We run small field teams that need their own view from the air, with no airfield nearby. We want a hand-launched, electric, fixed-wing reconnaissance aircraft that our teams fly and our own workshop repairs.

1. Quantity: 150 aircraft a year. This is a mid-priced product; parts that wear or break in service must be cheap to replace.
2. Payload: 1.2 kg, giving a daylight and a thermal picture. The view must reach from the horizon to straight down on either side, and turn at 100° per second or more.
3. Endurance: 3 hours on one battery charge.
4. Mass ready to fly, with battery and payload: 8.5 kg at most. Span: 3.3 m at most, for launching from tracks and clearings.
5. Transport: no packed piece longer than 1.6 m. Two people put the aircraft together in 15 minutes with hand tools.
6. Launch: with our existing elastic cord and ring, which pulls up to 200 N while the handler holds the nose 12° up.
7. Landing: in a clearing 60 m across, on open ground, with no strip or net. Aircraft and cameras must be fit to fly again.
8. Radio: both pictures go live to our existing S-band ground station.
9. Handling: the battery is changed in the field without tools. A handler must be able to make the propeller dead while everything else stays live.
10. Weather: light rain.
11. Repair: wing, tail surfaces, camera unit and propeller blades are each exchanged with hand tools.

---

**What the brief turns into**

At 7.57 kg the aircraft weighs 74.3 N. Three cases size the structure: a 4 g pull-up, the 200 N cord, and the landing. The landing proves the hardest. Three hours in the air sets the wing and the battery.

**Propeller in front, cameras slung below**

A pusher propeller would leave the forward view clear. But a 455 mm disc behind the wing cuts the line of a single tail boom, so it needs two booms. Moving 0.5 kg of motor from the nose to behind the wing also shifts the balance by 0.5 × 550 / 7.57 = 36 mm, or 13% of the chord. I put the motor in front on a slim spine, and hang cameras, battery and electronics in a pod 110 mm below. The price is that a forward view less than about 40° below the horizon looks through the blades.

**A 3 m wing in three panels**

A 2 m span would add about 1.7 N of induced drag at 16 m/s, some 45 W from the battery. I take 3 m and about 0.72 m².

Two half-wings would fit the 1.6 m limit, but their joint would sit where bending is greatest, 25 N m at 1 g. With a 990 mm centre panel the joints see 10 N m. Each joiner is a 4 × 16 mm blade of 7075 aluminium. At 4 g it carries 41 N m: 41,000 / 171 mm³ = 240 MPa, where 7075 yields at about 500.

The skins are 3.5 mm rigid foam, pressed in moulds. Plywood webs with carbon caps take the bending, and a carbon tube in each panel takes the twist. There are no ailerons: 12° of dihedral lets the rudder turn the aircraft, which saves two servos and their leads.

**Stopping 9 m/s under the cameras**

A parachute that sinks at 5 m/s needs about 6 m² of canopy. From 50 m up it drifts 50 m in a 5 m/s wind, and the cameras still land first. A skid with 20 mm of give would stop a steep descent at 9.3² / (2 × 0.02) = 2,160 m/s², or 220 g.

So the tailplane swings 60° up and stalls the aircraft, which sinks at an estimated 9.3 m/s onto an airbag. The bag holds 110 litres and measures 0.88 × 0.745 m between its seams. Its two vents lift at 4 kPa; over an estimated 0.52 m² of contact that is 2,080 N, so I design for 28 g. A blower fills the bag in about 16 s and can be used again; a gas cartridge would be bought for every flight.

The whole belly is the bag's hatch. A servo hook releases it on the left, and it swings up on the right until it rests under the wing, taking the antenna with it.

**Keeping the spine whole under the wing**

The wing cuts through the spine's upper half. About 0.4 kg of tail, 0.8 m behind the rear wing bolt, makes 88 N m at 28 g. Two 3 mm plates of 7075 beside the cut carry it there at about 410 MPa each, without help from the printed saddle. 6061 would yield. Behind the bolt the plates taper, and from 18 mm aft of it the saddle's thicker nylon has to share the load. Where the boom begins, the plates alone would see 83,600 / 146 mm³, about 570 MPa, and yield; how much the nylon takes must be worked out before release.

**Drives**

- Propeller: direct drive. It pulls 40 N standing, at 42 A and about 1.35 N m, the motor's peak. A full pack would push 54 A, so with one the autopilot holds the launch throttle to 21.6 / 25.2 = 86%. Cruise takes about 8 A.
- Camera roll: 0.25 N m rated, which holds the 1.2 kg head up to 21 mm out of balance. At 28 g the front bearing sees 330 N × 132 / 32 = 1.4 kN, against 2.9 kN.
- Camera pitch: 0.1 N m rated. It holds about 0.35 kg of cameras and cradle up to 29 mm out of balance. Both camera axes are direct drive, so there is no gear play in the picture.
- Tailplane: 18 N about 40 mm behind the pivot needs 0.72 N m. The servo and link give 0.75 N m rated and 1.25 N m stalled. The rated 4% to spare rests on an estimated arm, so the hinge moment has to be measured. The side plates stop it at 60°.
- Rudder: the whole fin turns. With the post near its middle, the air force would act about 24 mm ahead of the post, and a dead servo would let the fin swing to its stop. So the fin sits 36 mm farther aft and trails: the force acts about 12 mm behind the post, and about 43 mm once the fin stalls. At 20 m/s, 6.5 N at 43 mm needs 0.28 N m, against 0.6 N m. The root's rear corner is cut back by 34 mm, to clear the tailplane's nose when that rises.

**Processes for 150 a year**

Injection tools would not pay back over so many different shapes. Fairings, brackets and fittings are sintered from PA12, which allows sockets, ribs and screw bosses in one piece. Pod hull and belly are vacuum-formed ABS and need draft. Plates are laser-cut aluminium, some bent; bearing seats are turned. Motors, servos, cameras, autopilot, radio, battery, carbon stock and blades are bought.

**Wires that part with the pieces**

Blind-mate connectors join pod to spine, wing to spine and the left panel's light. The head's leads twist inside the hollow roll shaft, whose stops allow ±155°. Tail leads run in the boom.

The battery feeds a motor branch with a 70 A fuse and another branch for everything else. A removable safety plug breaks only the motor branch.

**Assembly and service**

The boom and keels are bonded into the saddle, and the tail block into the boom; the nacelle follows. The pod's hull takes pylon, nose and camera head, and then the tray, which is loaded on the bench. The finished pod slides 10 mm onto the spine's hook and is locked by one cross bolt. In the field, two M5 bolts hold the centre panel, one screw locks each outer panel, and two screws hold the tailplane.

For a battery change the hatch opens, the bag unbuttons, and a door with two knurled screws comes off. The bonded boom is light, but a broken one costs a new spine. The boom must be clamped at both ends instead, at some weight; that the front clamp holds its share of the landing's 88 N m is still to be shown.

**Check against the brief**

1. Volume and price: the processes suit 150 a year; not costed, and aircraft and spares must be before release. Cheap replacement: missed for the boom.
2. Payload and view: 1.2 kg, met. Roll of ±150° and pitch to 100° down cover both sides, met. Ahead, the blades cross the picture, and within about 10° of straight forward the window's top edge cuts into it. 120° per second, met.
3. Endurance: missed. 490 Wh / (173 W cruise + 15.5 W electronics) = 2.6 h at best. Three hours needs about 75 Wh more. Six cells in series bring only 70 Wh, so the 42-cell pack must grow by twelve: 140 Wh and 2.3 × 12 / 42 = 0.66 kg. Their bay, the balance and the power that their weight costs are still open.
4. Span 3.0 m: met. Mass: 7.57 kg as modelled, but the larger pack takes it to 7.57 + 0.66 = 8.23 kg. Whether boom clamps and bag stay within the last 0.27 kg is still to be added up.
5. Longest packed piece, the spine with its tail cradle, 1.43 m: met. Assembly in 15 minutes: to be tested.
6. Launch: the cord passes about 15 mm under the blade tips with the nose 12° up, and the motor stays braked until it drops. About 3° less would close that gap, so trial launches must show that the cord stays clear and the ring slips off, or the peg must sit lower. Strength: not shown yet, only estimated for the tray. A 1 mm tray would first yield near 165 N, 35 N short of the cord's pull; at 1.5 mm it holds about 165 × 1.5 = 248 N. A pull test on the first pod must settle it, nose and bonds included.
7. Landing: clearing to be tested, and so is reuse up to about 3 m/s over the ground. The bag is balanced for about 1.5 m/s over the ground. With none the tail drops afterwards; from about 3 m/s the aircraft noses onto a blade, and reuse is missed. The bag must reach farther forward and still stay within 28 g; how far, how it bears on the blades above it, and how hard the tail then drops, has to be worked out.
8. Radio: a modem with two video inputs and an S-band antenna; the link to the existing ground station and its range are to be tested.
9. Separate motor cut-off: met. Battery without tools: met while the old pack can still drive the hatch's servo. With a dead pack the hook must be turned by hand against the servo's gears, which is to be tested.
10. Rain: lapped pod joints, a sealed nacelle joint and a low air outlet; to be tested.
11. Exchange with hand tools: met for all four. Beyond the wing's and tailplane's screws, four screws free the camera head, a set screw and a link screw the fin, and, once one screw has freed the spinner, one pivot screw each blade.

Two more weak spots remain. The battery sits as far forward as the roll drive allows, yet the centre of gravity is at about 41% of the chord, with an estimated margin of only 5%. The twelve new cells can only go aft: 0.66 kg some 130 mm behind that point shifts it by 0.66 × 130 / 8.23 = 10.4 mm, nearly 4% of the chord, which must be won back, by a wing farther aft or a larger tailplane, before the larger pack flies. And the two screws that tie nose to tray may not line up in a few pods in a hundred, which then need a hole eased by hand. The bulkhead's 3.2 mm holes must be drawn larger instead; by how much is still to be worked out.

**A short battery and a bonded boom**

The boom clamps, the larger pack with the wing or tailplane that balances it, the longer bag and the bulkhead's larger holes aren't in the model that follows yet. All four hold up its release.

design.py (build123d, millimetres) builds the pieces and their assembly, and ends with product, the parts list, where each made piece names the folder of its shop programs. Its other words: bodies: what moves as one, the first standing still; joins: how the copies of a body hold; joints: a tree, each at 0 in the pose drawn; after: joints that move first; holds_by: the pair that keeps a setting, or hand, or load; stops: copies that meet at the end of a range; loops: pins that close a linkage; cables: drawn only; order: each copy with the way it comes from, and how far; show: about six seconds of the product at work; stands: false if it is held, hung or bolted down; yearly: how many are made in a year; spec: the ratings, loads, sizes and flows of such a product; drives: what moves each axis; tools: tool points with their payload; balances: it walks, flies, swims or balances. Part 1 of 5:

FILE: design.py
"""Hand-launched electric reconnaissance aircraft with an underslung camera pod and an airbag landing.

x runs aft from the spinner's tip, y to the right wing, z up.
"""
import functools
import math
from bisect import bisect
from itertools import accumulate

from build123d import *


CUT, KEEP = Mode.SUBTRACT, Mode.INTERSECT
UP = (Align.CENTER, Align.CENTER, Align.MIN)
DOWN = (Align.CENTER, Align.CENTER, Align.MAX)
SIDES = LEFT, RIGHT = -1, 1
FAR = 2000  # past everything
LEAD_IN = 0.3  # chamfer on turned edges
PILOT = {2.2: 1.7, 2.9: 2.3}  # holes for thread-forming screws
CLEAR = {2: 2.2, 2.2: 2.4, 2.5: 2.7, 2.9: 3.2, 3: 3.2, 4: 4.3, 5: 5.4}  # clearance holes
PITCH = {2: 0.4, 2.5: 0.45, 3: 0.5, 4: 0.7, 5: 0.8, 8: 1.25, 16: 1}
BOND = 0.1  # glue line
PLUG_RIM, PLUG_NOSE, PLUG_LEAD_IN = 1.2, 6, 1  # of the connectors that mate blind

# ---- Wing, from the leading edge of the centre panel
WING_X, WING_Z, INCIDENCE = 347, 13, 1.5
CHORD, HALF_CENTRE, DIHEDRAL = 280, 495, 12
FOIL_ABOVE, FOIL_BELOW = (0.19, 0.24, 0.17), (0.13, 0.04, 0.02)  # fullness at nose, middle and tail
TRAILING_EDGE = 3.2  # the thinnest that the moulds fill
PANEL = [(-4, 0, 280), (400, 19, 254), (720, 32, 235), (840, 40, 227), (905, 54, 223), (943, 72, 221), (970, 97, 220), (992, 128, 219), (1010, 164, 218), (1022, 195, 217)]  # y, leading and trailing edge
SKIN = 3.5
SKIN_SPLIT, SKIN_STRIP, SKIN_END = 1.8, 21, 950  # the upper skin lies above this height, ahead of this strip, inboard of this station
ROOM_NOSE, ROOM_TAIL, ROOM_END = 7.5, 0.81, 935
SPAR_X, SPAR_WEB, CAP_W, CAP_T = 89, 4, 8, 1.5  # the spar's rear face
SPAR_ROOT, SPAR_TIP, SPAR_END = (-5.6, 18.8), (-2.9, 10.2), 800
TUBE_X, TUBE_Z, TUBE_WALL, TUBE_LAND = 115, 7.5, 0.5, 8  # the torsion tubes, bonded between the skins
CENTRE_TUBE_D, CENTRE_TUBE_HALF, OUTER_TUBE_D, OUTER_TUBE_L, OUTER_TUBE_DROP = 20, HALF_CENTRE - 3, 16, 680, 0.16  # the outer ones sink by this angle
RIB_T, JOINT_GAP = 8, 0.15
JOINER_T, JOINER_H, JOINER_L, JOINER_Z = 4, 16, 120, 7
SOCKET_WALL = 2
JOINER_PLAY = 0.15
JOINER_X = SPAR_X + 0.1 + SOCKET_WALL + JOINER_PLAY
LOCK_Y, LOCK_Z = HALF_CENTRE - 100, 20.5  # the screw that locks each joiner
LOCK_X = JOINER_X + JOINER_T / 2
PIN_X, PIN_Z, PIN_D, PIN_L = 185, 7, 5, 24  # locating pins
WIRE_X, WIRE_Z = 62, 7  # cable holes in the ribs
LIGHT_PLUG, LIGHT_PLUG_L = (10, 7), 8  # mates as the left panel slides on
WING_BOLTS, BOSS_D, BOSS_Z, BOLT_SEAT = (48, 178), 14, (-11, 21), 23
BLOCK_RIB, BLOCK_BEAM = (16.5, 19.5), 6  # the wing blocks' ribs and cross beams
FOOT_L, FOOT_Y, FOOT_Z = 14, (16, 20), (-11.5, -6.2)  # their feet stand on the saddle's cheeks
WING_PLUG_X, WING_PLUG, WING_PLUG_L = 67, (18, 10), 9  # mates as the wing is set on its seat
NOTCH_X, NOTCH_HALF = 215, 13.5  # the boom's socket rises through the trailing edge
COVER_AT, COVER_SIZE, COVER_SCREWS, COVER_T = (46, -359), (56, 114), (27, 82), 2
FRAME_ROOF, FRAME_INSERT = 2, -7.4
GPS_AT, GPS_SIZE = (50, 370), (42, 84)
GPS_SEAT = 13
PROBE_Y, PROBE_D, PROBE_OUT, PROBE_IN = -462, 5, 24, 16
PROBE_OUTSIDE, PROBE_INSIDE = [(3, 0), (PROBE_D, 2), (PROBE_D, PROBE_OUT + PROBE_IN - 6), (3.5, PROBE_OUT + PROBE_IN - 6), (3.5, PROBE_OUT + PROBE_IN)], 2
LIGHT_PORT = (160, 922)  # potted round the lead

# ---- Propeller and nacelle, along the spine
SPINNER = [(0, 0), (2, 4.5), (8, 10), (20, 17), (35, 23), (52, 27.5), (68, 29)]  # x, radius
SPINNER_VENT = (32, 4)  # x and diameter of the hole between each two blades
NACELLE = [(70, 30), (100, 32.5), (135, 33), (165, 31.6), (200, 28.6), (250, 25), (290, 23.3), (313.8, 23)]
SHELL = 1.4
COWL_END, LAP = 135, 10
BLADES, BLADE_CLOCK, BLADE_POSE = 3, -12, (0, 0, 11)
BLADE_FOLD = 25  # the adapter's flange stops each blade short of the camera head
HINGE_X, HINGE_R, ROOT = 47, 23.5, 8
BLADE = [(5, 6.4, 80, 0, 6), (14, 10, 58, -3, 6), (30, 22, 44, -9, 5), (58, 33, 33, -13, 4), (90, 33, 25, -15, 3.2), (140, 26, 18, -17, 2.4), (175, 19, 15, -18, 1.8), (195, 11, 13, -18, 1.4), (204, 3, 13, -18, 1.2)]  # radius from the hinge, chord, pitch, lead, thickness
HUB_ARM, HUB_BORE, HUB_DOWEL = 15.6, 8, 6.5
FORK_FLOOR, FORK_W, FORK_RELIEF = HINGE_R - ROOT / 2 - 0.02, ROOT + 0.2, 1.6
BLADE_SHOULDER = 15  # runs through both cheeks of the fork
HUB_FRONT, HUB_BACK = HINGE_X - ROOT / 2, HINGE_X + ROOT / 2
STUD_X, CONE, TAPER, FLANGE_R, FLANGE_T, ADAPTER_END = 26, (53, 69.5), 1 / 5, 25.7, 2.5, 68  # the collet and its drive plate
FLANGE_X = HINGE_X + (ROOT / 2 + (FLANGE_R - LEAD_IN - HINGE_R) * math.sin(math.radians(BLADE_FOLD))) / math.cos(math.radians(BLADE_FOLD))
COLLET_CONE = [(HUB_BORE + 0.2 + TAPER * (x - CONE[0]), x) for x in (*CONE, ADAPTER_END)]  # diameter, x
ADAPTER_OUTSIDE = [(18, HUB_BACK), (18, FLANGE_X), (2 * FLANGE_R, FLANGE_X), (2 * FLANGE_R, FLANGE_X + FLANGE_T), (17, FLANGE_X + FLANGE_T), (17, ADAPTER_END)]
ADAPTER_INSIDE = [(COLLET_CONE[0][0], HUB_BACK), COLLET_CONE[0], COLLET_CONE[2]]
FIREWALL_X, FIREWALL_T, FIREWALL_D, FIREWALL_CIRCLE = 72, 3, 57, 50
MOTOR_X = FIREWALL_X + FIREWALL_T
MOTOR_D, MOTOR_L, MOTOR_CIRCLE, MOTOR_SHAFT, SHAFT_TIP = 42, 60, 25, 6, 55
POWER_WIRE, PHASE_WIRE = 4.5, 3.6  # 12 and 14 AWG under silicone
EYE_X, EYE_R, EYE_CLOCK = 108, 26, (-12, 0, 12)  # the eyes that hold the motor's leads off its bell
PLATE_X, PLATE_Z, PLATE_SIZE = 182, -10, (64, 43, 1.5)  # the controller's cooling plate
SPIGOT_D, SPIGOT_BORE, SPIGOT_END, SPIGOT_SCREW = 41, 35, 340, 326
SPIGOT_SEAT, SPIGOT_PLAY = 22, 0.2
SEAL_X, SEAL_BORE, SEAL_CORD, SEAL_GROOVE = 335, 38, 2, 2.7  # the O-ring is squeezed by a fifth
MOUTH_L, MOUTH_ANGLE = 2, 20  # the saddle's lead-in for the O-ring, ISO 3601-2
MOUTH_ROUND, THROAT_ROUND, CROSS_HOLE_ROUND = 0.3, 2, 0.5  # at both ends of the lead-in, and on the screw holes that the ring passes
NACELLE_WALL, NACELLE_PORT = (311, 313), 16  # keeps the damp cooling air out of the spine
OUTLET_CLOCK = 110  # the cooling air leaves low at the right, out of the rain

# ---- Saddle and boom
SADDLE_X, SADDLE_END, SADDLE_WALL, SOLE_Z = 316, 645, 2, -22
SPINE = [(SADDLE_X, 23, -23, 23, 2, 2), (345, 23, -21.6, 28, 2.2, 2), (385, 23, -21, 42, 2.4, 2.2), (440, 23, -21, 46, 2.4, 2.2), (525, 21, -20, 39, 2.4, 2.2), (590, 17.5, -17, 24, 2.2, 2.1), (SADDLE_END, 13.4, -13.4, 13.4, 2, 2)]  # x, half width, bottom, top, fullness below and above
BOOM_D, BOOM_BORE, BOOM_X, BOOM_END = 22, 20, 565, 1226
BOOM_KEY = (6, 4)  # a key in a notch at each end sets the tail level
KEEL = [(352, 1.3), (352, -13.5), (495, -13.5), (530, -12.4), (565, -9.6), (595, -4), (595, 2.5), (540, 2.5), (495, 1.3)]
KEEL_Y, KEEL_T, KEEL_WINDOWS, KEEL_WINDOW = 12.5, 3, (385, 433, 481), (40, 6)
LUG_X, LUG_L, LUG_W, LUG_END, HOOK_X, HOOK_SLIDE = 374, 18, 16, 7, 478, 10  # hook and lug that carry the pod
CROSS_Z, DECK_T = -51, 3
CROSS_SEAT = 27
PLUG_X, PLUG_Z, PLUG_SIZE, PLUG_L, PLUG_WALL = 446, -40, (14, 22), 12, 1.5  # the pod's connector mates as the pod slides onto its hook

# ---- Tail
TAIL_FOIL = (0.115, 0.115, 0.085)
TAIL_X, TAIL_Z = 1320, 8
TAILPLANE = [(0, 0, 150), (120, 9, 150), (240, 20, 149), (305, 29, 149), (332, 38, 148), (346, 52, 147), (351, 66, 144)]
TAIL_SPAR_X, TAIL_SPAR_D, TAIL_SPAR_L = 57, 5, 540
STRIP_X, STRIP_SIZE = 120, (3, 504, 2)
STRIP_Z = -4.1  # underside of the carbon strip, below the tailplane's chord
POINT_X, POINT_HALF, POINT_Z = (1366, 1432), 13, 1  # the tailplane's hard point
TAIL_NOTCH = (-15.5, 21)  # wider at the right, where the link passes
CRADLE_SCREWS = (1390, 1422)
FIN_Z, POST_X = 17, 1234
FIN = [(0, -35, 84), (25, -33, 118), (70, -27, 112), (130, -17, 101), (175, -2, 93), (205, 19, 88), (221, 42, 83), (228, 58, 76)]  # height, edges from the post
BLOCK_END, BLOCK_HALF, BLOCK_Z, BLOCK_SPIGOT = 1318, 11, (-19, 10), 50
POST_OUTSIDE = [(5.96, -27), (5.96, 11.05), (9, 11.05), (9, FIN_Z)]
FIN_SPAR_D, FIN_SPAR_Z = 4, (-7, 125)
KNOB_OUTSIDE, KNOB_BORE = [(13, -27), (13, -20.1)], 6
SIDE_T = 1.5
SIDE_SCREWS = [(1245, 5), (1275, 5), (1313, -13)]
PIVOT_X, PIVOT_Z, PIVOT_D = 1356, -8, 4
PIVOT_GROOVE = BLOCK_HALF + SIDE_T + 0.1
CLIP_GROOVE = (3.2, 0.7)  # DIN 6799 3.2
PIVOT_OUTSIDE = [(3.97, -PIVOT_GROOVE - 2.2), (3.97, PIVOT_GROOVE + 2.2)]
CRADLE_HALF, CRADLE_T, CRADLE_SPAN = 10, 2, (1370, 1430)
RUDDER, RUDDER_STOP, TAIL_DOWN, TAIL_UP = 25, 30, 15, 60
TILLER_EDGE, STOP_EAR = [(-30, 3), (0, 7), (40, 3)], 7  # the tiller's right edge, and half the length of the side plate's ear that stops it
SERVO_CASE, SERVO_AXIS, SERVO_DOWN, SERVO_UP = (23, 12), 6, 16, 7
SERVO_EARS, EAR_T, SERVO_ARM, SERVO_TOP = (-19.5, 8.5), 2, 13, 11
RUDDER_SERVO_X, RUDDER_SERVO_Z = 1303, 1.6
TAIL_SERVO_X, TAIL_SERVO_Y, TAIL_SERVO_Z, TAIL_SERVO_SET = 1266, 5, -6, 30
HORN_R, HORN_SET = 17, 22.5
LINK_T, LINK_EYE, HORN_EYE, LINK_PLAY = 2, 3, 4, 0.25
CRANK_PIN = (TAIL_SERVO_X - SERVO_ARM * math.sin(math.radians(TAIL_SERVO_SET)), TAIL_SERVO_Z - SERVO_ARM * math.cos(math.radians(TAIL_SERVO_SET)))
HORN_PIN = (PIVOT_X - HORN_R * math.sin(math.radians(HORN_SET)), PIVOT_Z - HORN_R * math.cos(math.radians(HORN_SET)))
TAIL_LINK_Y = TAIL_SERVO_Y + SERVO_TOP
RUDDER_LINK_L, TAIL_LINK_L = RUDDER_SERVO_X - POST_X, math.dist(CRANK_PIN, HORN_PIN)

# ---- Pod, about its own axis
POD_DROP = 110
NOSE_X, SEAM_X, HUMP_X, CONE_X, POD_END = 307, 352, 600, 878, 916
POD_ROWS = [(NOSE_X, 39, -39, 39, 2, 2), (313, 44, -49, 43, 2.1, 2), (328, 52, -63, 49, 2.5, 2.1), (SEAM_X, 55, -72, 51, 2.9, 2.3), (420, 56, -72, 51, 3, 2.3), (HUMP_X, 56, -68, 51, 3, 2.3), (635, 56, -67, 60, 3, 2.6), (765, 55, -63, 62, 3, 2.7), (795, 49, -54, 57, 2.7, 2.6), (832, 36, -38, 40, 2.3, 2.3), (CONE_X, 18, -18, 18, 2, 2)]
POD_SECTIONS = 40
DECK_Z = POD_DROP + SOLE_Z
PYLON = [(22, 338, 565, 38), (50, 340, 552, 37.2), (74, 342, 536, 36), (83, 344, 531, 34.7), (DECK_Z, 352, 526, 29)]  # height, nose, tail, half width
PYLON_SCREWS, PYLON_BOSS = [(392, 48), (496, 50)], (7, 9)  # x and z of the screws that back the pylon's glue from inside the hull
PYLON_PORT, PYLON_PEG = (454, 25), (406, 12)  # x and diameter of the two spigots that locate it in the hull; the leads pass through the first
RIM_Z, RIM_PROUD = -9, 0.5  # the raised band along the belly cover's edge
HULL_WALL, BELLY_WALL, BELLY_DRAFT, SEAM = 2, 1.5, 2, 0.5
COVER_LAP, LAP_Z = 8, 26  # the avionics cover's lip reaches under the hull, above this height
BELLY_BOND = 0.2  # glue line of the fittings on the formed shells
POD_SCREWS, POD_SCREW_Z = (358, 447, 548, 648, 745), 9
POD_STANDOFF, LONG_STANDOFF, LONG_AT, FLAT_DRAFT = 6, 7, POD_SCREWS[1:3], 3  # the long ones stand where the hull is widest
NOSE_SCREW = (333, 21)
RING_X, GLUE = NOSE_X + 9, 0.06  # the hull begins behind the nose's ring; glue line between shells
RING_BACK = RING_X + 2
TRAY_X, TRAY_HALF, TRAY_T, TRAY_Z, TRAY_TOP = (353.5, 768), 48, 1.5, -37, 15
FLOOR_Z = TRAY_Z + TRAY_T
BATTERY_X, BATTERY_SIZE, BATTERY_PLAY = 462, (202, 76, 68), 0.5  # 42 cells 18650, upright
BULKHEAD_T, BULKHEAD_SCREWS, BULKHEAD_LIP = 7, 38, (24, 56, 2.6)
BULKHEAD_X = BATTERY_SIZE[0] / 2 + BATTERY_PLAY  # from the battery's middle
CATCH_W, CATCH_T, CATCH_Z, CATCH_BARB, CATCH_SLOPE = 40, 2.6, 2, 0.8, math.tan(math.radians(28))  # a finger in each bulkhead holds the pack while its door is off
PAD_SIZE, PAD_FITTED = (7, 50, 3), 2  # foam under each bulkhead's lip
LIP_Z = TRAY_Z + BATTERY_SIZE[2] + PAD_FITTED
PLUG_SET, PLUG_FLOAT, POWER_PLUG = 15, 0.8, (8, 16)  # the battery's plug, from the rear bulkhead, floats in its frame
PLUG_FRAME = [s + 2 * PLUG_FLOAT + 2.8 for s in POWER_PLUG]
BATTERY_PLUG_X = BATTERY_X + BULKHEAD_X - PLUG_SET
DOOR_T, DOOR_HALF, DOOR_SLIDE, STUD_D, STUD_HEAD = 1.5, 44, 7, 4, 6
TIE_Y, TIE_Z, TIE_SEAT = 35, -20, 3  # two screws tie the nose to the front bulkhead
BOARD_X, BOARD_SIZE, BOARD_HOLES, BOARD_T, BOARD_LIFT = 650, (96, 78), (86, 68), 1.6, 6
BOARD_Z, PILLAR_L, BUFFER_L, DECK_SIZE = TRAY_Z + BOARD_LIFT, 40, 8, (104, 78, 1.5)
AUTOPILOT_Z = BOARD_Z + BOARD_T + PILLAR_L + BUFFER_L + DECK_SIZE[2]
POWER_PLUGS = {"battery": (-38, 14), "safety": (-14, -2), "motor": (-38, -14), "autopilot": (16, 33), "radio": (42, 20), "gimbal": (42, -2), "blower": (42, -18), "switch": (-7, 33.5)}
POWER_PITCH, POWER_HIGH, SIGNAL_HIGH = 7.2, 24, 12  # poles and mated height of the XT60 connectors; mated height of the others
AUTOPILOT_SIZE, RADIO_SIZE, CONTROLLER_SIZE = (100, 40, 20), (54, 50, 24), (60, 32, 13)
RADIO_X, BLOWER_X, BLOWER_SCREWS = 738, 730, (705, 20)
OUTLET_X, OUTLET = 696, (24, 15)  # the blower's outlet
COMPASS_Z = -4
BLOWER_PORT = (712, -35)  # the tray's hole for its lead
BAG_X, BAG_Z, BAG_W, BAG_T, BAG_PLIES, BAG_PLEATS = (366, 676), -47, 68, 0.15, 6, 11  # the bag as packed
BAG_STEP, BAG_HEM = (BAG_PLIES + 2) * BAG_T, 8  # at each fold, the seam of the outer two panels lies beyond that of the inner two
NECK_Z = BAG_Z + (BAG_PLIES / 2 - 1) * BAG_T
NECK_W, NECK_L, NECK_ROOT, NECK_ANGLE, NECK_R = 40, 17, 1, 25, 1
TAB_W, TAB_END, TAB_EYE = 22, 348, (9, 4.4)  # the tab that buttons the bag to its stud
VENT_X, VENT_PLEAT, VENT_SIZE, FLAP_LAP = 521, 4, (140, 40), 10
SPOUT_SCREWS, SPOUT_SLEEVE, SPOUT_WALL = (690, 25), 4, 1.5
HATCH_HINGES, HATCH_Y, HATCH_OPEN = (410, 578), 64, 216.5  # the hatch swings up out of the bag's way, until it lies under the wing
HINGE_L, LEAF_L, KNUCKLE_R, HINGE_PEGS = 21, 10, 3, (6, 9, 3)  # spacing, height and diameter of the pegs that locate each hinge
LATCH_X, LATCH_Z, LATCH_OPEN, PEG_AT = 588, 11, 50, (595, -21)
LATCH_Y = -TRAY_HALF + TRAY_T + EAR_T  # underside of the servo's ears
LATCH_TIP, KEYHOLE_D, KEYHOLE_DROP = 12.5, 9.5, 7  # end of the latch servo's output, which comes up through a keyhole in the hull
HOOK_Y = (-61.5, -59)
PEG_D, PEG_L, CATCH_Y = 3, 6, HOOK_Y[1] + 0.4
TOE_SEAT, TOE_RAMP, TOE_DRAW = 4, 22, 3.2  # degrees of seat each side of the peg, degrees of ramp, and how far the ramp draws the hatch in
LAUNCH_X, LAUNCH_Z, NOSE_WALL = 343, -70, 4.2
LAUNCH_PEG, LAUNCH_DEEP, LAUNCH_RAKE, LAUNCH_ANGLE = (5, 30), 20, 30, 12  # raked aft, so that the cord's ring slips off; the nose is held up by this angle
LAUNCH_ROUND = 0.4  # the peg's raked hole leaves no feather edge in the chin
SAFETY_AT, SAFETY_HOLE, SAFETY_PAD = (581, 16, 53), 18, 26
SWITCH_AT, CHARGE_AT, PANEL_Z, PANEL_D, PANEL_DEEP = (722, 16), (748, 16), (58, 62), 16, 22  # main switch and charging socket
HEAD_PLUG_X, HEAD_PLUG_Z, HEAD_PLUG, HEAD_PLUG_L = 400, 41, (8, 20), 12  # the camera head's connector, reached through the battery's bay
ANTENNA_X, ANTENNA_SEAT, ANTENNA_ELBOW, ANTENNA_RAKE, ANTENNA_L, ANTENNA_D = 762, -67, -77, 27, 106, 11
SEAT_SCREWS = [(743, -66), (772, -64)]  # x, and the height of the sunk head
BACKING_SIZE, BACKING_Z = (38, 11), -56  # the strip inside the belly cover that takes these screws
SPINE_Z = POD_DROP - ANTENNA_ELBOW + ANTENNA_L * math.sin(math.radians(ANTENNA_RAKE)) + ANTENNA_D / 2  # the antenna's tip is the lowest point

# ---- Camera head, about the crossing of its axes
HEAD_X, HEAD_ROLL, HEAD_PITCH = 189, 32, 35
ROLL_RANGE, ROLL_STOP, PITCH_UP, PITCH_DOWN = 150, 155, 20, 100  # above the horizon the lenses park behind the shell
HEAD_R, HEAD_HALF, HEAD_REAR, HEAD_REAR_R, HEAD_WALL, HEAD_CORNER = 63, 47, 92, 52, 2, 5
CHEEKS = {LEFT: [(HEAD_HALF, -HEAD_R, HEAD_REAR, HEAD_R, HEAD_REAR_R), (55, -62, 89, 56, 47), (63, -57, 79, 47, 41), (70, -45, 60, 37, 33), (75, -22, 36, 23, 21)],
          RIGHT: [(HEAD_HALF, -HEAD_R, HEAD_REAR, HEAD_R, HEAD_REAR_R), (54, -61, 80, 57, 48), (60, -56, 62, 50, 43), (66, -43, 46, 39, 35), (70, -20, 28, 22, 20)]}  # y, front, rear, radius, half height at the rear
WINDOW_HALF, WINDOW_T, WINDOW_TOP, WINDOW_END, WINDOW_LEDGE, WINDOW_CORNER = 40, 1, 6, 72, 2.5, 12
WINDOW_SEAM, FILM_T = 0.1, 0.5
BEZEL_W, BEZEL_T, BEZEL_TAIL, BEZEL_SEAT, BEZEL_RIB = 4, 1.1, 8, 3.5, (2.4, 4)  # the frame round both windows
WINDOW_LIFT = BEZEL_T + BOND
HEAD_SLOPE = math.degrees(math.acos(HEAD_R / math.hypot(HEAD_REAR, HEAD_REAR_R)) + math.atan2(HEAD_REAR_R, HEAD_REAR))  # where the flat top leaves the round, from aft
CHEEK_SCREWS, CHEEK_SCREW_Y = (20, 68), 41
PURGE_AT = (76, 5)
SINK_AT, SINK_LEAN, SINK_SIZE, SINK_GROOVES = (50, -64, -10), (0.17, -1, -0.19), (46, 60, 4), 5
SINK_PITCH, SINK_GROOVE, SINK_CORNER = 8, (4, 2.5), 2
COLLAR_X, COLLAR_D, COLLAR_L, COLLAR_CIRCLE = 284, 79, 23, 68
COLLAR_GAP = COLLAR_X - HEAD_X - HEAD_REAR
COLLAR_CLEAR = 3.6  # the nose's holes for the collar's M3 screws, ISO 273 coarse
DOWEL_SLOT, DOWEL_SLOT_DEEP = (4.2, 3.2), 6  # radial, in the nose: the spigot centres the head and the dowel only clocks it
COLLAR_SLOT, SLOT_DEEP = (13, 14, 3), 3  # drains the collar: its place along the axis, length and width
SEAL_T, SEAL_PLAY, SEAL_LIP, SEAL_DEEP = 2.4, 0.4, 1.1, 5  # the collar's labyrinth touches nothing
STOP_PIN, STOP_LUG = (3, 20), (31, 10)  # the collar's dowel; inner radius and depth of the lug that meets it
RECESS_R, RECESS_DEEP = (27, 37.5), 18  # the thin bearings are bonded in with retaining compound
BASE_OUTSIDE = [(COLLAR_D, 0), (COLLAR_D, COLLAR_L), (60, COLLAR_L), (60, 33)]
BASE_INSIDE = [(39, 0), (39, 2), (42.03, 2), (42.03, 11.5), (48, 11.5), (48, 17), (50.05, 17), (50.05, 33)]
ROLL_OUTSIDE = [(19.95, -7), (19.95, -5), (44, -5), (44, -1), (33, -1), (33, 2), (29.97, 2), (29.97, 15), (25.97, 15), (25.97, 27.5), (23, 27.5), (23, 34), (20.01, 34), (20.01, 41), (19.96, 42.3), (19.96, 49)]
ROLL_BORE, ROLL_GROOVE, ROLL_CIRCLE = 14, (19, 41, 42.3), 37
CAP_OUTSIDE = [(50.01, 31), (50.01, 33), (60, 33), (60, 36), (35, 36), (35, 42.5)]
CAP_INSIDE = [(46, 31), (46, 33), (32.03, 33), (32.03, 41), (29.5, 41), (29.5, 42.5)]
CAP_PORT = (0, 20.5)  # the roll motor's lead
CAP_CIRCLE, ROLL_READER_R, READER_HOLES, READER_EAR = 55, 23.5, 16, 3
YOKE_HALF, YOKE_T, YOKE_W, YOKE_R, YOKE_BORE = 44, 2.5, 52, 29, 32
YOKE_X = HEAD_REAR - HEAD_WALL
GIMBAL_HOLES, GIMBAL_SIZE, GIMBAL_LIFT = (38, 54), (46, 72), 10
GIMBAL_PORT = 10  # the board's hole for the leads
GIMBAL_PLUGS = {"supply": (18, 0), "roll motor": (-18, -8), "roll encoder": (-18.5, 6), "pitch motor": (7, -30), "pitch encoder": (8, 31), "thermal": (-8, -31), "day": (-6, 31)}
CARRIER_HALF, CARRIER_T, CARRIER_Z, CARRIER_L = 37, 2.5, -24, 64
STUB_CIRCLE, STUB_BORE, HOUSING_CIRCLE, PITCH_READER_R = 24.4, 9, 49.5, 21.5
STUB_OUTSIDE = {side: [(13.95, -1.5), (13.95, 0), (30, 0), (30, 2.5), (19.4, 2.5), (19.4, 7), (17.01, 7), (17.01, 12), (16.97, 13), (16.97, end)] for side, end in ((LEFT, 27.5), (RIGHT, 21.5))}
HOUSING_OUTSIDE = {side: [(31.95, 5.5), (31.95, 7), (56, 7), (56, 9.5), (d, 9.5), (d, end)] for side, d, end in ((LEFT, 43, 29), (RIGHT, 32, 13.2))}
HOUSING_INSIDE = {RIGHT: [(26.03, 5.5), (26.03, 12), (23.5, 12), (23.5, 13.2)]}
HOUSING_INSIDE[LEFT] = HOUSING_INSIDE[RIGHT] + [(38, 13.2), (38, 17.5), (40.05, 17.5), (40.05, 29)]
SEAT_OUTSIDE, SEAT_INSIDE = [(68, 3), (68, 10)], [(58.6, 3), (58.6, 7.4), (56.6, 7.4), (56.6, 10)]  # each cheek's seat on the yoke, out along the pitch axis
SEAT_SPOKE, SEAT_GAP = 10, 32  # width of its spokes, and of the gap for the leads
ROLL_BEARINGS, ROLL_STACK, ROLL_ROTOR, ROLL_RING = (2, 34), 17, (15, 27), (44, 48)  # along the roll axis
PITCH_BEARING, PITCH_STACK, PITCH_ROTOR, PITCH_RING = 7, 17.5, (15.5, 27.5), (17, 21)  # out along the pitch axis
DAY_Y, THERMAL_Y, CAMERA_W, CAMERA_SCREWS = 18.5, -18, 31, (-18, 14)

# ---- Frames
AIR = Pos(0, 0, SPINE_Z)
WING_SEAT = Pos(WING_X, 0, WING_Z) * Rot(0, INCIDENCE, 0)
WING = AIR * WING_SEAT
PANEL_SEAT = {side: Pos(0, side * HALF_CENTRE, 0) * Rot(side * DIHEDRAL, 0, 0) for side in SIDES}
OUTER = {side: WING * PANEL_SEAT[side] for side in SIDES}
POD = AIR * Pos(0, 0, -POD_DROP)
AFT = Rot(0, 90, 0)  # lays a turned piece's axis along x
ROLL = POD * Pos(COLLAR_X, 0, 0) * AFT
ROLLED = ROLL * Rot(0, 0, -HEAD_ROLL)
HEAD = POD * Pos(HEAD_X, 0, 0) * Rot(-HEAD_ROLL, 0, 0)
YOKE = HEAD * Pos(YOKE_X, 0, 0) * Rot(0, -90, 0)
CAMERA = HEAD * Rot(0, -HEAD_PITCH, 0)
OUTWARD = {side: Pos(0, side * CARRIER_HALF, 0) * Rot(-side * 90, 0, 0) for side in SIDES}
PROP = AIR * Rot(BLADE_CLOCK, 0, 0)
ARMS = [PROP * Rot(k * 360 / BLADES, 0, 0) * Pos(HINGE_X, 0, HINGE_R) for k in range(BLADES)]
RUDDER_SERVO = AIR * Pos(RUDDER_SERVO_X, 0, RUDDER_SERVO_Z)
FIN_POST_SEAT = Pos(0, -FIN_Z, 0) * Rot(-90, 0, 0)
TAIL_SERVO = AIR * Pos(TAIL_SERVO_X, TAIL_SERVO_Y, TAIL_SERVO_Z) * Rot(-90, 0, 0)
LATCH_SERVO = POD * Plane((LATCH_X, LATCH_Y, LATCH_Z), x_dir=(0, 0, 1), z_dir=(0, -1, 0)).location
LAUNCH = Pos(LAUNCH_X, 0, LAUNCH_Z) * Rot(0, 180 - LAUNCH_RAKE, 0)
OUTER_TUBE = {side: Plane((TUBE_X, side * 3, TUBE_Z), z_dir=(0, side, -math.tan(math.radians(OUTER_TUBE_DROP)))).location for side in SIDES}
LIGHT_JOINT = Plane((WIRE_X, 1 - HALF_CENTRE, WIRE_Z), x_dir=(1, 0, 0), z_dir=(0, 1, 0)).location
WING_JOINT = Pos(WING_PLUG_X, 0, BOSS_Z[0]) * Rot(180, 0, 0)
PYLON_JOINT = AIR * Plane((PLUG_X, 0, PLUG_Z), x_dir=(0, 0, 1), z_dir=(1, 0, 0)).location
HEAD_JOINT = POD * Plane((HEAD_PLUG_X, 0, HEAD_PLUG_Z), x_dir=(0, 0, 1), z_dir=(1, 0, 0)).location
BATTERY_JOINT = POD * Pos(BATTERY_PLUG_X, 0, TRAY_Z + BATTERY_SIZE[2]) * Rot(180, 0, 0)
ANTENNA = POD * Pos(ANTENNA_X, 0, ANTENNA_ELBOW) * Rot(0, 90 + ANTENNA_RAKE, 0)
SINK = Plane(SINK_AT, x_dir=(1, SINK_LEAN[0], 0), z_dir=SINK_LEAN)
POST = AIR * Pos(POST_X, 0, 0)
TAIL = AIR * Pos(TAIL_X, 0, TAIL_Z)
MOTOR = AIR * Pos(MOTOR_X, 0, 0) * AFT
POWER = POD * Pos(BOARD_X, 0, BOARD_Z)
GIMBAL = YOKE * Pos(0, 0, YOKE_T + GIMBAL_LIFT)


# ---------------------------------------------------------------- shapes that many pieces use

def block(x, y, z):
    """A box between pairs of limits."""
    (x0, x1), (y0, y1), (z0, z1) = sorted(x), sorted(y), sorted(z)
    return Solid.make_box(x1 - x0, y1 - y0, z1 - z0, Plane((x0, y0, z0)))


def rod(d, a, b):
    """A cylinder from point a to point b."""
    run = Vector(b) - Vector(a)
    return Solid.make_cylinder(d / 2, run.length, Plane(a, z_dir=run))


def prism(corners, run):
    return Solid.extrude(Face(Wire.make_polygon(corners)), Vector(run))


def both(half):
    return -half, half


def aim(point, way):
    """A place whose z points that way: for a screw, toward its head."""
    return Plane(point, z_dir=way).location


def circle_of(d, count, start=0):
    return [(d / 2 * math.cos(a), d / 2 * math.sin(a)) for a in (math.radians(start + k * 360 / count) for k in range(count))]


def corners_of(size, centre=(0, 0)):
    return [(centre[0] + i * size[0] / 2, centre[1] + j * size[1] / 2) for i in (-1, 1) for j in (-1, 1)]


def handed(shape, side):
    """The right-hand shape, or its mirror image for the left."""
    return shape if side == RIGHT else shape.mirror(Plane.XZ)


def holes(kind, d, depth, way, *points):
    """Holes made in a jig: "drill", "ream", "tap" or "sunk" (for that screw) right through; "seat" is reamed and "blind" tapped to a depth."""
    return [dict(kind=kind, d=d, depth=depth, way=tuple(way), at=tuple(p)) for p in points]


def countersink(d, place, depth):
    """The seat of a countersunk screw, open toward its head."""
    head = 2.24 * d + 0.06
    with BuildPart() as seat:
        with BuildSketch(Plane.XZ):
            Polygon((0, -depth), (CLEAR[d] / 2, -depth), (CLEAR[d] / 2, (CLEAR[d] - head) / 2), (head / 2 + 1.2, 1.2), (0, 1.2), align=None)
        revolve(axis=Axis.Z)
    return seat.part.moved(place)


def drilled(listed):
    """What those holes take away; a blind thread has its tap drill running on."""
    cuts = []
    for h in listed:
        at, way = Vector(h["at"]), Vector(h["way"])
        cuts.append(countersink(h["d"], aim(at, -way), h["depth"]) if h["kind"] == "sunk" else rod(h["d"], at, at + way * h["depth"]))
        if h["kind"] == "blind":
            cuts.append(rod(h["d"] - PITCH[h["d"]], at, at + way * (h["depth"] + 3 * PITCH[h["d"]])))
    return cuts


def broken(steps, outside=True):
    """A stepped outline of (diameter, z) with a lead-in chamfer on each proud corner."""
    far = -FAR if outside else FAR
    ends, out = [(far, steps[0][1]), *steps, (far, steps[-1][1])], []
    for a, b, c in zip(ends, ends[1:], ends[2:]):
        u, v = Vector((b[0] - a[0]) / 2, b[1] - a[1]), Vector((c[0] - b[0]) / 2, c[1] - b[1])
        if u.cross(v).Z * (1 if outside else -1) > 0 and abs(u.dot(v)) < 1e-9 and min(u.length, v.length) > 2 * LEAD_IN:
            u, v = u.normalized() * LEAD_IN, v.normalized() * LEAD_IN
            out += [(b[0] - 2 * u.X, b[1] - u.Y), (b[0] + 2 * v.X, b[1] + v.Y)]
        else:
            out.append(b)
    return out


def bore_of(d, outside):
    return [(d, outside[0][1]), (d, outside[-1][1])]


def turned(outside, inside=None):
    """A turned piece along z, from its outside and its bore."""
    back = broken(inside, False) if inside else bore_of(0, outside)
    with BuildPart() as piece:
        with BuildSketch(Plane.XZ):
            with BuildLine():
                Polyline([(d / 2, z) for d, z in broken(outside) + back[::-1]], close=True)
            make_face()
        revolve(axis=Axis.Z)
    return piece.part


def spun(rows, wall=0):
    """A smooth body of revolution about x, or the room inside it, which runs past both ends."""
    rows = [(x, r - wall) for x, r in rows]
    past = 1 if wall else 0
    (x0, r0), (x1, r1) = rows[0], rows[-1]
    rim = [(x1, r1), (x1 + past, r1), (x1 + past, 0), (x0 - past, 0), (x0 - past, r0), (x0, r0)]
    with BuildPart() as piece:
        with BuildSketch():
            with BuildLine():
                Spline(rows)
                Polyline(list(dict.fromkeys(rim)))
            make_face()
        revolve(axis=Axis.X)
    return piece.part


def channel(web, sides, half, t, span):
    """Sheet bent to a U, or with one side to an L, with an inside radius of one thickness: web in x and y, the left and right side in x and z."""
    with BuildPart() as piece:
        extrude(web, t, dir=(0, 0, 1))
        for way, side in zip(SIDES, sides):
            extrude(Plane.XZ.offset(-way * half) * side, t, dir=(0, -way, 0))
            with BuildSketch(Plane.YZ.offset(span[0])):
                with Locations((way * (half - 2 * t), 2 * t)):
                    Circle(2 * t)
                    Circle(t, mode=CUT)
                    Rectangle(2 * t, 2 * t, align=(Align.MIN if way > 0 else Align.MAX, Align.MAX), mode=KEEP)
            extrude(amount=span[1] - span[0])
    return piece.part


def eased(rows, count, lead=3):
    """Rows at even steps, on curves that pass through the given ones and never overshoot them."""
    steps = [math.hypot(b[0] - a[0], max(abs(v - u) for u, v in zip(a[1:lead], b[1:lead]))) for a, b in zip(rows, rows[1:])]
    rates = [[(v - u) / h for u, v in zip(a, b)] for a, b, h in zip(rows, rows[1:], steps)]
    slopes = [rates[0], *([2 * p * q / (p + q) if p * q > 0 else 0 for p, q in zip(a, b)] for a, b in zip(rates, rates[1:])), rates[-1]]
    out = []
    for i in range(count):
        s, k = i * sum(steps) / (count - 1), 0
        while k < len(steps) - 1 and s > steps[k]:
            s, k = s - steps[k], k + 1
        t, h = s / steps[k], steps[k]
        out.append([(1 + 2 * t) * (1 - t) ** 2 * a + t * (1 - t) ** 2 * h * p + t * t * (3 - 2 * t) * b + t * t * (t - 1) * h * q for a, b, p, q in zip(rows[k], rows[k + 1], slopes[k], slopes[k + 1])])
    return out


def arch(x, half, high, power, draft=0):
    """Half a section across x, from the right side over to the left: power 2 is an ellipse, 3 is full."""
    turns, lean = [k * math.pi / 200 for k in range(201)], math.tan(math.radians(draft))
    levels = [high * (math.sin(t) ** (2 / power) if 0 < k < 200 else 0) for k, t in enumerate(turns)]
    fine = [Vector(x, (half - lean * abs(z)) * math.copysign(abs(math.cos(t)) ** (2 / power), math.cos(t)), z) for t, z in zip(turns, levels)]
    run = [0, *accumulate((b - a).length for a, b in zip(fine, fine[1:]))]
    spots = [(bisect(run, s := run[-1] * k / 12) - 1, s) for k in range(1, 12)]
    points = [fine[0], *(fine[i] + (fine[i + 1] - fine[i]) * ((s - run[i]) / (run[i + 1] - run[i])) for i, s in spots), fine[-1]]
    return Edge.make_spline(points, [Vector(0, -lean, way * math.copysign(1, high)) * run[-1] / 12 for way in (1, -1)], parameters=list(range(13)), scale=False)


def stations(rows, count, wall=0):
    """Even rows of a body along x, each moved in by wall, square to the surface."""
    rows, out = eased(rows, count, 4), []
    for k, r in enumerate(rows):
        a, b = rows[max(k - 1, 0)], rows[min(k + 1, count - 1)]
        inward = [wall * math.hypot(1, (b[i] - a[i]) / (b[0] - a[0])) for i in (1, 2, 3)]
        past = 0.3 * wall * ((k == count - 1) - (k == 0))
        out.append((r[0] + past, r[1] - inward[0], r[2] + inward[1], r[3] - inward[2], r[4], r[5]))
    return out


def body(rows, count, wall=0, draft=0):
    return Solid.make_loft([Wire([arch(x, half, top, above), arch(x, half, bottom, below, draft)]) for x, half, bottom, top, below, above in stations(rows, count, wall)])


def foil_height(s, chord, fullness, edge=TRAILING_EDGE):
    """One side of an aerofoil, at the fraction s of its chord."""
    nose, middle, tail = fullness
    return math.sqrt(s) * (chord * (1 - s) * (nose * (1 - s) ** 2 + 2 * middle * s * (1 - s) + tail * s * s) + edge / 2)


def foil(y, x0, x1, above=FOIL_ABOVE, below=FOIL_BELOW, edge=TRAILING_EDGE):
    """An aerofoil across y."""
    curves = []
    for way, fullness in ((1, above), (-1, below)):
        points = [Vector(x0 + (x1 - x0) * s, y, way * foil_height(s, x1 - x0, fullness, edge)) for s in [(k / 10) ** 2 for k in range(11)]]
        curves.append(Edge.make_spline(points, [Vector(0, 0, points[1].Z), (points[-1] - points[-2]) * 1.05], parameters=list(range(11)), scale=False))
    return Wire([*curves, Edge.make_line((x1, y, edge / 2), (x1, y, -edge / 2))])


def less(blank, hollows):
    with BuildPart() as piece:
        add(blank)
        for hollow in hollows:
            add(hollow, mode=CUT)
    return piece.part


# ---------------------------------------------------------------- wing

def room_foil(y, x0, x1, wall=SKIN, nose=ROOM_NOSE):
    """The room between the skins, across y."""
    chord, curves = x1 - x0, []
    first, last = (nose + wall - SKIN) / chord, ROOM_TAIL - (wall - SKIN) / chord
    for way, fullness in ((1, FOIL_ABOVE), (-1, FOIL_BELOW)):
        points = []
        for k in range(9):
            s = (math.sqrt(first) + (math.sqrt(last) - math.sqrt(first)) * k / 8) ** 2
            slope = (foil_height(s + 0.001, chord, fullness) - foil_height(s, chord, fullness)) / (0.001 * chord)
            points.append(Vector(x0 + chord * s, y, way * (foil_height(s, chord, fullness) - wall * math.hypot(1, slope))))
        curves.append(Edge.make_spline(points, parameters=list(range(9))))
    return Wire([curves[0], Edge.make_line(curves[0] @ 1, curves[1] @ 1), curves[1], Edge.make_line(curves[1] @ 0, curves[0] @ 0)])


@functools.cache
def centre_body():
    return Solid.extrude(Face(foil(-HALF_CENTRE - 4, 0, CHORD)), Vector(0, 2 * HALF_CENTRE + 8, 0))


@functools.cache
def panel_body():
    return Solid.make_loft([foil(*row) for row in eased(PANEL, 40)])


def mitre(y, way):
    """All beyond a wing joint at y, outboard (1) or inboard (-1); the joint's face halves the dihedral."""
    return block(both(FAR), (-way * JOINT_GAP, way * 60), both(60)).moved(Pos(0, y, 0) * Rot(way * DIHEDRAL / 2, 0, 0))


def outline_at(centre, size, z, radius=4):
    """An upright prism with round corners."""
    with BuildPart() as piece:
        with BuildSketch(Plane.XY.offset(z[0])):
            with Locations(centre):
                RectangleRounded(*size, radius)
        extrude(amount=z[1] - z[0])
    return piece.part


def spar_corners(x, y0, y1, low, high):
    """A strip of the outer spar's taper between two stations: low and high are (0 for the bottom or 1 for the top, offset)."""
    level = lambda y, k, offset: SPAR_ROOT[k] + (SPAR_TIP[k] - SPAR_ROOT[k]) * (y - RIB_T) / (SPAR_END - RIB_T) + offset
    return [(x, y0, level(y0, *low)), (x, y1, level(y1, *low)), (x, y1, level(y1, *high)), (x, y0, level(y0, *high))]


def tube_lands(d, y0, y1, drop=0):
    """The drafted ridges of both skins that a torsion tube lies in, between two stations."""
    z0, z1 = (TUBE_Z - (y - 3) * math.tan(math.radians(drop)) for y in (y0, y1))
    edge = math.sqrt(d ** 2 - (TUBE_LAND - 2) ** 2) / 2
    ridges = [prism([(TUBE_X + side * (TUBE_LAND / 2 + 0.2 * h), y0, z0 + way * (edge + h)) for side, h in ((-1, 0), (1, 0), (1, 8), (-1, 8))], (0, y1 - y0, z1 - z0)) for way in (-1, 1)]
    return [ridge - rod(d + BOND, (TUBE_X, 2 * y0 - y1, 2 * z0 - z1), (TUBE_X, 2 * y1 - y0, 2 * z1 - z0)) for ridge in ridges]


def wing_feet(k, grow=0, high=6):
    """The two feet of the front (0) or rear (1) wing block."""
    x = WING_BOLTS[k]
    return [block((x - FOOT_L / 2 - grow, x + FOOT_L / 2 + grow), (side * (FOOT_Y[0] - grow), side * (FOOT_Y[1] + grow)), (FOOT_Z[k], FOOT_Z[k] + high)) for side in SIDES]

def centre_skin(upper):
    """The blank of a centre skin, and the hollows that the mould's core leaves in it."""
    lid = block((-FAR, CHORD - SKIN_STRIP), both(FAR), (SKIN_SPLIT, FAR))
    joints = [handed(mitre(HALF_CENTRE, 1), side) for side in SIDES]
    blank = less(centre_body() & lid if upper else centre_body() - lid, joints)
    room = Solid.extrude(Face(room_foil(-HALF_CENTRE - 8, 0, CHORD)), Vector(0, 2 * HALF_CENTRE + 16, 0))
    land = (SPAR_X - CAP_W - 3, SPAR_X + 3), both(HALF_CENTRE - RIB_T - 1)
    room = less(room, [block(*land, (SPAR_ROOT[1], 40)), block(*land, (-40, SPAR_ROOT[0])), *(handed(ridge, side) for ridge in tube_lands(CENTRE_TUBE_D, FOOT_Y[1] + 2, HALF_CENTRE - RIB_T - 2) for side in SIDES)])
    z = (0, 30) if upper else (-15, 3)
    hollows = [room, block((NOTCH_X, CHORD + 5), both(NOTCH_HALF), (-15, 30)), *(rod(BOSS_D + 0.2, (x, 0, z[0]), (x, 0, z[1])) for x in WING_BOLTS)]
    hollows.append(rod(PROBE_D + 0.1, (-5, PROBE_Y, SKIN_SPLIT), (ROOM_NOSE + 4, PROBE_Y, SKIN_SPLIT)))
    if upper:
        hollows += [rod(7.8, (LOCK_X, side * LOCK_Y, 0), (LOCK_X, side * LOCK_Y, 30)) for side in SIDES]
        hollows.append(outline_at(GPS_AT, [s + 0.3 for s in GPS_SIZE], z))
    else:
        hollows += [outline_at((WING_PLUG_X, 0), [s + 2 * BOND for s in WING_PLUG], z, 1), *(foot.moved(Pos(0, 0, -2)) for k in (0, 1) for foot in wing_feet(k, BOND, 10))]
        hollows.append(outline_at(COVER_AT, [s + 0.4 for s in COVER_SIZE], z))
    return blank, hollows


@functools.cache
def panel_room():
    rows = [(y - 4 * (y < 0), x0, x1) for y, x0, x1 in eased(PANEL, 40) if y < ROOM_END]
    room = Solid.make_loft([room_foil(y, x0, x1, nose=ROOM_NOSE + 12 * (max(y, 0) / ROOM_END) ** 6) for y, x0, x1 in rows])
    lands = [prism(spar_corners(SPAR_X - CAP_W - 3, RIB_T + 1, SPAR_END + 2, *levels), (CAP_W + 6, 0, 0)) for levels in (((1, 0), (1, 20)), ((0, -20), (0, 0)))]
    return less(room, lands + tube_lands(OUTER_TUBE_D, RIB_T + 2, OUTER_TUBE_L, OUTER_TUBE_DROP))


@functools.cache
def panel_skin(upper, side):
    """The blank of an outer skin and its hollows. The lower skin takes the trailing edge and the solid tip."""
    lid = prism([(-50, -20, SKIN_SPLIT), (CHORD - SKIN_STRIP + 1, -20, SKIN_SPLIT), (PANEL[5][2] - SKIN_STRIP - 1, SKIN_END, SKIN_SPLIT), (-50, SKIN_END, SKIN_SPLIT)], (0, 0, 60))
    blank = less(panel_body() & lid if upper else panel_body() - lid, [mitre(0, -1)])
    hollows = [panel_room()]
    if upper and side == LEFT:
        hollows.append(outline_at(LIGHT_PORT, (3, 9), (0, 20), 1.4))
    return handed(blank, side), [handed(hollow, side) for hollow in hollows]


def make_centre_upper_skin():
    return less(*centre_skin(True))


def make_centre_lower_skin():
    return less(*centre_skin(False))


def make_left_upper_skin():
    return less(*panel_skin(True, LEFT))


def make_left_lower_skin():
    return less(*panel_skin(False, LEFT))


def make_right_upper_skin():
    return less(*panel_skin(True, RIGHT))


def make_right_lower_skin():
    return less(*panel_skin(False, RIGHT))


def make_centre_spar():
    """Plywood web between the carbon caps, drawn flat."""
    with BuildPart() as web:
        with BuildSketch():
            with Locations((0, sum(SPAR_ROOT) / 2)):
                Rectangle(2 * (HALF_CENTRE - RIB_T - 1.1), SPAR_ROOT[1] - SPAR_ROOT[0] - 2 * CAP_T - 0.2)
        extrude(amount=SPAR_WEB)
    return web.part


def make_outer_spar():
    with BuildPart() as web:
        with BuildSketch():
            with BuildLine():
                Polyline([(y, z) for _, y, z in spar_corners(0, RIB_T + 1.1, SPAR_END, (0, CAP_T + 0.1), (1, -CAP_T - 0.1))], close=True)
            make_face()
        extrude(amount=SPAR_WEB)
    return web.part


def make_spar_cap(length):
    with BuildPart() as cap:
        Box(CAP_W, length, CAP_T, align=(Align.MAX, Align.MIN, Align.CENTER))
    return cap.part


def joiner_socket(y):
    """The socket's tube and its bore between two stations."""
    x, z = (JOINER_X - JOINER_PLAY, JOINER_X + JOINER_T + JOINER_PLAY), (JOINER_Z - JOINER_H / 2 - JOINER_PLAY, JOINER_Z + JOINER_H / 2 + JOINER_PLAY)
    return block((x[0] - SOCKET_WALL, x[1] + SOCKET_WALL), y, (z[0] - SOCKET_WALL, z[1] + SOCKET_WALL)), block(x, (y[0] - 1, y[1] + 1), z)


def rib_openings(y):
    """The lightening holes of a joint rib."""
    return [rod(d, (x, y[0], z), (x, y[1], z)) for x, z, d in ((38, 5, 12), (139, 7, 16), (160, 7, 14))]


def light_seat():
    """The seat of the tip light's plug and socket, through both ribs of a joint."""
    return outline_at((0, 0), [s + 2 * BOND for s in LIGHT_PLUG], both(20), 1).moved(LIGHT_JOINT).mirror(Plane.XZ)


def centre_rib(side):
    y = HALF_CENTRE - RIB_T - 1
    tube, bore = joiner_socket((HALF_CENTRE - JOINER_L - 4, HALF_CENTRE + 3))
    with BuildPart() as rib:
        extrude(Face(room_foil(y, 0, CHORD, SKIN + 0.1)), RIB_T + 4, dir=(0, 1, 0))
        add(tube)
        add(rod(10, (PIN_X, HALF_CENTRE - 14, PIN_Z), (PIN_X, y + 1, PIN_Z)))
        add(rod(7.6, (LOCK_X, LOCK_Y, JOINER_Z), (LOCK_X, LOCK_Y, LOCK_Z)))
        add(rod(4, (LOCK_X, LOCK_Y, LOCK_Z - 4), (LOCK_X, LOCK_Y, LOCK_Z)), mode=CUT)  # for an M3 insert
        add(rod(CLEAR[3], (LOCK_X, LOCK_Y, JOINER_Z), (LOCK_X, LOCK_Y, LOCK_Z)), mode=CUT)
        add([bore, mitre(HALF_CENTRE, 1), rod(PIN_D + 0.3, (PIN_X, y - 9, PIN_Z), (PIN_X, y + 20, PIN_Z)), *rib_openings((y - 1, y + 20))], mode=CUT)
        add([rod(CENTRE_TUBE_D + BOND, (TUBE_X, y - 1, TUBE_Z), (TUBE_X, y + 20, TUBE_Z)), *[light_seat()] * (side == LEFT)], mode=CUT)
    return handed(rib.part, side)


def root_rib(side):
    tube, bore = joiner_socket((-3, JOINER_L + 4))
    from_centre = PANEL_SEAT[RIGHT].inverse()
    pin = lambda d, y0, y1: rod(d, (PIN_X, HALF_CENTRE + y0, PIN_Z), (PIN_X, HALF_CENTRE + y1, PIN_Z)).moved(from_centre)
    with BuildPart() as rib:
        extrude(Face(room_foil(-3, 0.6, CHORD - 0.8, SKIN + 0.1)), RIB_T + 4, dir=(0, 1, 0))
        add([tube, pin(8, 2, PIN_L / 2 + 1)])
        add([bore, mitre(0, -1), pin(PIN_D + 0.06, -5, PIN_L / 2 - 0.9), *rib_openings((-5, RIB_T + 2))], mode=CUT)
        add([rod(OUTER_TUBE_D + BOND, (0, 0, -10), (0, 0, 10)).moved(OUTER_TUBE[RIGHT]), *[light_seat().moved(from_centre)] * (side == LEFT)], mode=CUT)
    return handed(rib.part, side)


def make_left_centre_rib():
    return centre_rib(LEFT)


def make_right_centre_rib():
    return centre_rib(RIGHT)


def make_left_root_rib():
    return root_rib(LEFT)


def make_right_root_rib():
    return root_rib(RIGHT)


def make_joiner():
    bend, lean = math.radians(DIHEDRAL), math.tan(math.radians(DIHEDRAL / 2))
    low, high = JOINER_Z - JOINER_H / 2, JOINER_Z + JOINER_H / 2
    out = lambda z: (JOINER_L * math.cos(bend) - z * math.sin(bend), JOINER_L * math.sin(bend) + z * math.cos(bend))
    with BuildPart() as joiner:
        with BuildSketch() as flat:
            with BuildLine():
                Polyline((-JOINER_L, low), (-low * lean, low), out(low), out(high), (-high * lean, high), (-JOINER_L, high), close=True)
            make_face()
            fillet([v for v in flat.vertices() if abs(v.X) > JOINER_L / 2], 3)  # lead-in
            with Locations((LOCK_Y - HALF_CENTRE, high)):
                RectangleRounded(3.8, 7, 0.8, mode=CUT)  # the lock screw's notch
        extrude(amount=JOINER_T)
    return joiner.part


def wing_block(k, span, face):
    """Two ribs between the skins and a beam across them, with a wing bolt's boss in the middle and a foot at each end; a flange lies on the spar."""
    x, web = WING_BOLTS[k], (SPAR_ROOT[0] + CAP_T + 0.5, SPAR_ROOT[1] - CAP_T - 0.5)
    with BuildPart() as piece:
        add([block(span, (side * BLOCK_RIB[0], side * BLOCK_RIB[1]), both(30)) for side in SIDES])
        add([block((x - BLOCK_BEAM / 2, x + BLOCK_BEAM / 2), both(BLOCK_RIB[1]), both(30)), block(face, both(25), web)])
        if k:
            add(rod(CENTRE_TUBE_D + 4, (TUBE_X, -BLOCK_RIB[1], TUBE_Z), (TUBE_X, BLOCK_RIB[1], TUBE_Z)))
            add([rod(d, (at, -30, TUBE_Z), (at, 30, TUBE_Z)) for at, d in ((TUBE_X, CENTRE_TUBE_D + BOND), (140, 13), (159, 10))], mode=CUT)
        else:
            add(block((x, WING_PLUG_X + WING_PLUG[0] / 2 + 1.6), both(WING_PLUG[1] / 2 + 1.6), (-20, BOSS_Z[0] + WING_PLUG_L)))
            add([outline_at((WING_PLUG_X, 0), [s + 2 * BOND for s in WING_PLUG], both(20), 1), rod(12, (WIRE_X + 2, -30, WIRE_Z), (WIRE_X + 2, 30, WIRE_Z))], mode=CUT)
        extrude(Face(room_foil(-30, 0, CHORD, SKIN + BOND)), 60, dir=(0, 1, 0), mode=KEEP)
        add([block((SPAR_X - CAP_W - 3.2, SPAR_X + 3.2), both(30), z) for z in ((-30, web[0]), (web[1], 30))], mode=CUT)
        add([rod(BOSS_D, (x, 0, BOSS_Z[0]), (x, 0, BOSS_Z[1])), *wing_feet(k)])
        with Locations((x, 0, BOSS_Z[1])):
            Hole(CLEAR[5] / 2)
    return piece.part


def make_front_wing_block():
    face = SPAR_X - SPAR_WEB - BOND / 2
    return wing_block(0, (WING_BOLTS[0] - 20, face), (face - 3, face))


def make_rear_wing_block():
    face = SPAR_X + BOND / 2
    return wing_block(1, (face, WING_BOLTS[1] + 12), (face, face + 3))


def cover_screws():
    """Where the sensor cover's screw heads lie, just under its surface."""
    return [(x, y, round(0.3 - foil_height(x / CHORD, CHORD, FOIL_BELOW), 1)) for x, y in corners_of(COVER_SCREWS, COVER_AT)]


def make_sensor_cover():
    with BuildPart() as cover:
        add(outline_at(COVER_AT, [s - 0.6 for s in COVER_SIZE], (-15, 0)))
        add(centre_body(), mode=KEEP)
        add(centre_body().moved(Pos(0, 0, COVER_T)), mode=CUT)
        add([countersink(2.5, aim(p, (0, 0, -1)), 5) for p in cover_screws()], mode=CUT)
    return cover.part


def make_sensor_frame():
    """A shallow box in the lower skin's window, for the airspeed sensor."""
    with BuildPart() as frame:
        add(outline_at(COVER_AT, [s + 0.2 for s in COVER_SIZE], (-15, FRAME_ROOF + 1.2)))
        add(outline_at(COVER_AT, [s - 3 for s in COVER_SIZE], (-15, FRAME_ROOF), 2.5), mode=CUT)
        add([rod(7, (x, y, -15), (x, y, FRAME_ROOF)) for x, y, _ in cover_screws()])
        add(centre_body().moved(Pos(0, 0, COVER_T + 0.02)), mode=KEEP)
        add([rod(3.5, (x, y, -15), (x, y, FRAME_INSERT + 5)) for x, y, _ in cover_screws()], mode=CUT)  # for M2.5 inserts
        for side in SIDES:  # ways for the hose and the lead
            add(rod(5, (COVER_AT[0], COVER_AT[1] + side * 50, -2), (COVER_AT[0], COVER_AT[1] + side * 60, -2)), mode=CUT)
    return frame.part


def make_antenna_cover():
    """The radome over the satellite antenna, flush with the upper skin."""
    with BuildPart() as cover:
        add(outline_at(GPS_AT, [s + 0.1 for s in GPS_SIZE], (0, 30)))
        add(centre_body().moved(Pos(0, 0, -2.5)), mode=CUT)
        add(outline_at(GPS_AT, (24, 30), (GPS_SEAT, 30)))
        add(centre_body(), mode=KEEP)
    return cover.part


def make_pitot_probe():
    with BuildPart() as probe:
        add(turned(PROBE_OUTSIDE))
        with Locations((0, 0, PROBE_OUTSIDE[-1][1])):
            Hole(PROBE_INSIDE / 2)
    return probe.part


def make_tip_light():
    y, x0, x1 = PANEL[-1]
    with BuildPart() as lens:
        with BuildSketch(Plane.XZ):
            with Locations(((x0 + x1) / 2 + 2, 0.5)):
                SlotOverall(x1 - x0 - 4, 4.4)
        with BuildSketch(Plane.XZ.offset(9)):
            with Locations((x1 - 3, 0.5)):
                SlotOverall(5, 2.4)
        loft()
    return lens.part


# ---------------------------------------------------------------- propeller and spine

def make_spinner():
    inner = [(3.5, 0), (5, 3.8), (9.2, 8.8), (20.6, 15.6), (35.4, 21.5), (52.2, 26), (69, 27.5)]
    with BuildPart() as spinner:
        add(spun(SPINNER))
        add(spun(inner), mode=CUT)
        add(rod(9, (4.5, 0, 0), (STUD_X, 0, 0)))  # this post bears on the collet's stud
        add([rod(6, (0, 0, 0), (STUD_X - 4, 0, 0)), rod(CLEAR[3], (0, 0, 0), (STUD_X, 0, 0))], mode=CUT)
        for k in range(BLADES):
            slot = outline_at((HINGE_X + 13.5, 0), (40, HUB_ARM + 8), (15, 40), 2)
            vent = rod(SPINNER_VENT[1], (SPINNER_VENT[0], 0, -15), (SPINNER_VENT[0], 0, -30))
            add([cut.moved(Rot(k * 360 / BLADES, 0, 0)) for cut in (slot, vent)], mode=CUT)
    return spinner.part


def make_blade():
    """A folding carbon blade, hinged about y; the heel of its root stops it open."""
    with BuildPart() as blade:
        with BuildSketch(Plane.XZ):
            Circle(ROOT / 2)
            Rectangle(ROOT, 7, align=(Align.CENTER, Align.MIN))
            Rectangle(ROOT / 2, ROOT / 2, align=(Align.MAX, Align.MAX))
            Circle(1.55, mode=CUT)
        extrude(amount=ROOT / 2, both=True)
        add(Solid.make_loft([Wire([Edge.make_ellipse(chord / 2, t / 2)]).moved(Pos(lead, 0, r) * Rot(0, 0, 90 + pitch)) for r, chord, pitch, lead, t in eased(BLADE, 24, 2)]))
    return blade.part


def hub_blank():
    """Three arms about z."""
    with BuildSketch() as hub:
        with PolarLocations(0, BLADES, 180):
            Rectangle(HINGE_R + 3.5, HUB_ARM, align=(Align.MIN, Align.CENTER))
        fillet([v for v in hub.vertices() if math.hypot(v.X, v.Y) < HUB_ARM], 6)
        fillet([v for v in hub.vertices() if math.hypot(v.X, v.Y) > HINGE_R], 1.5)
    return hub.sketch
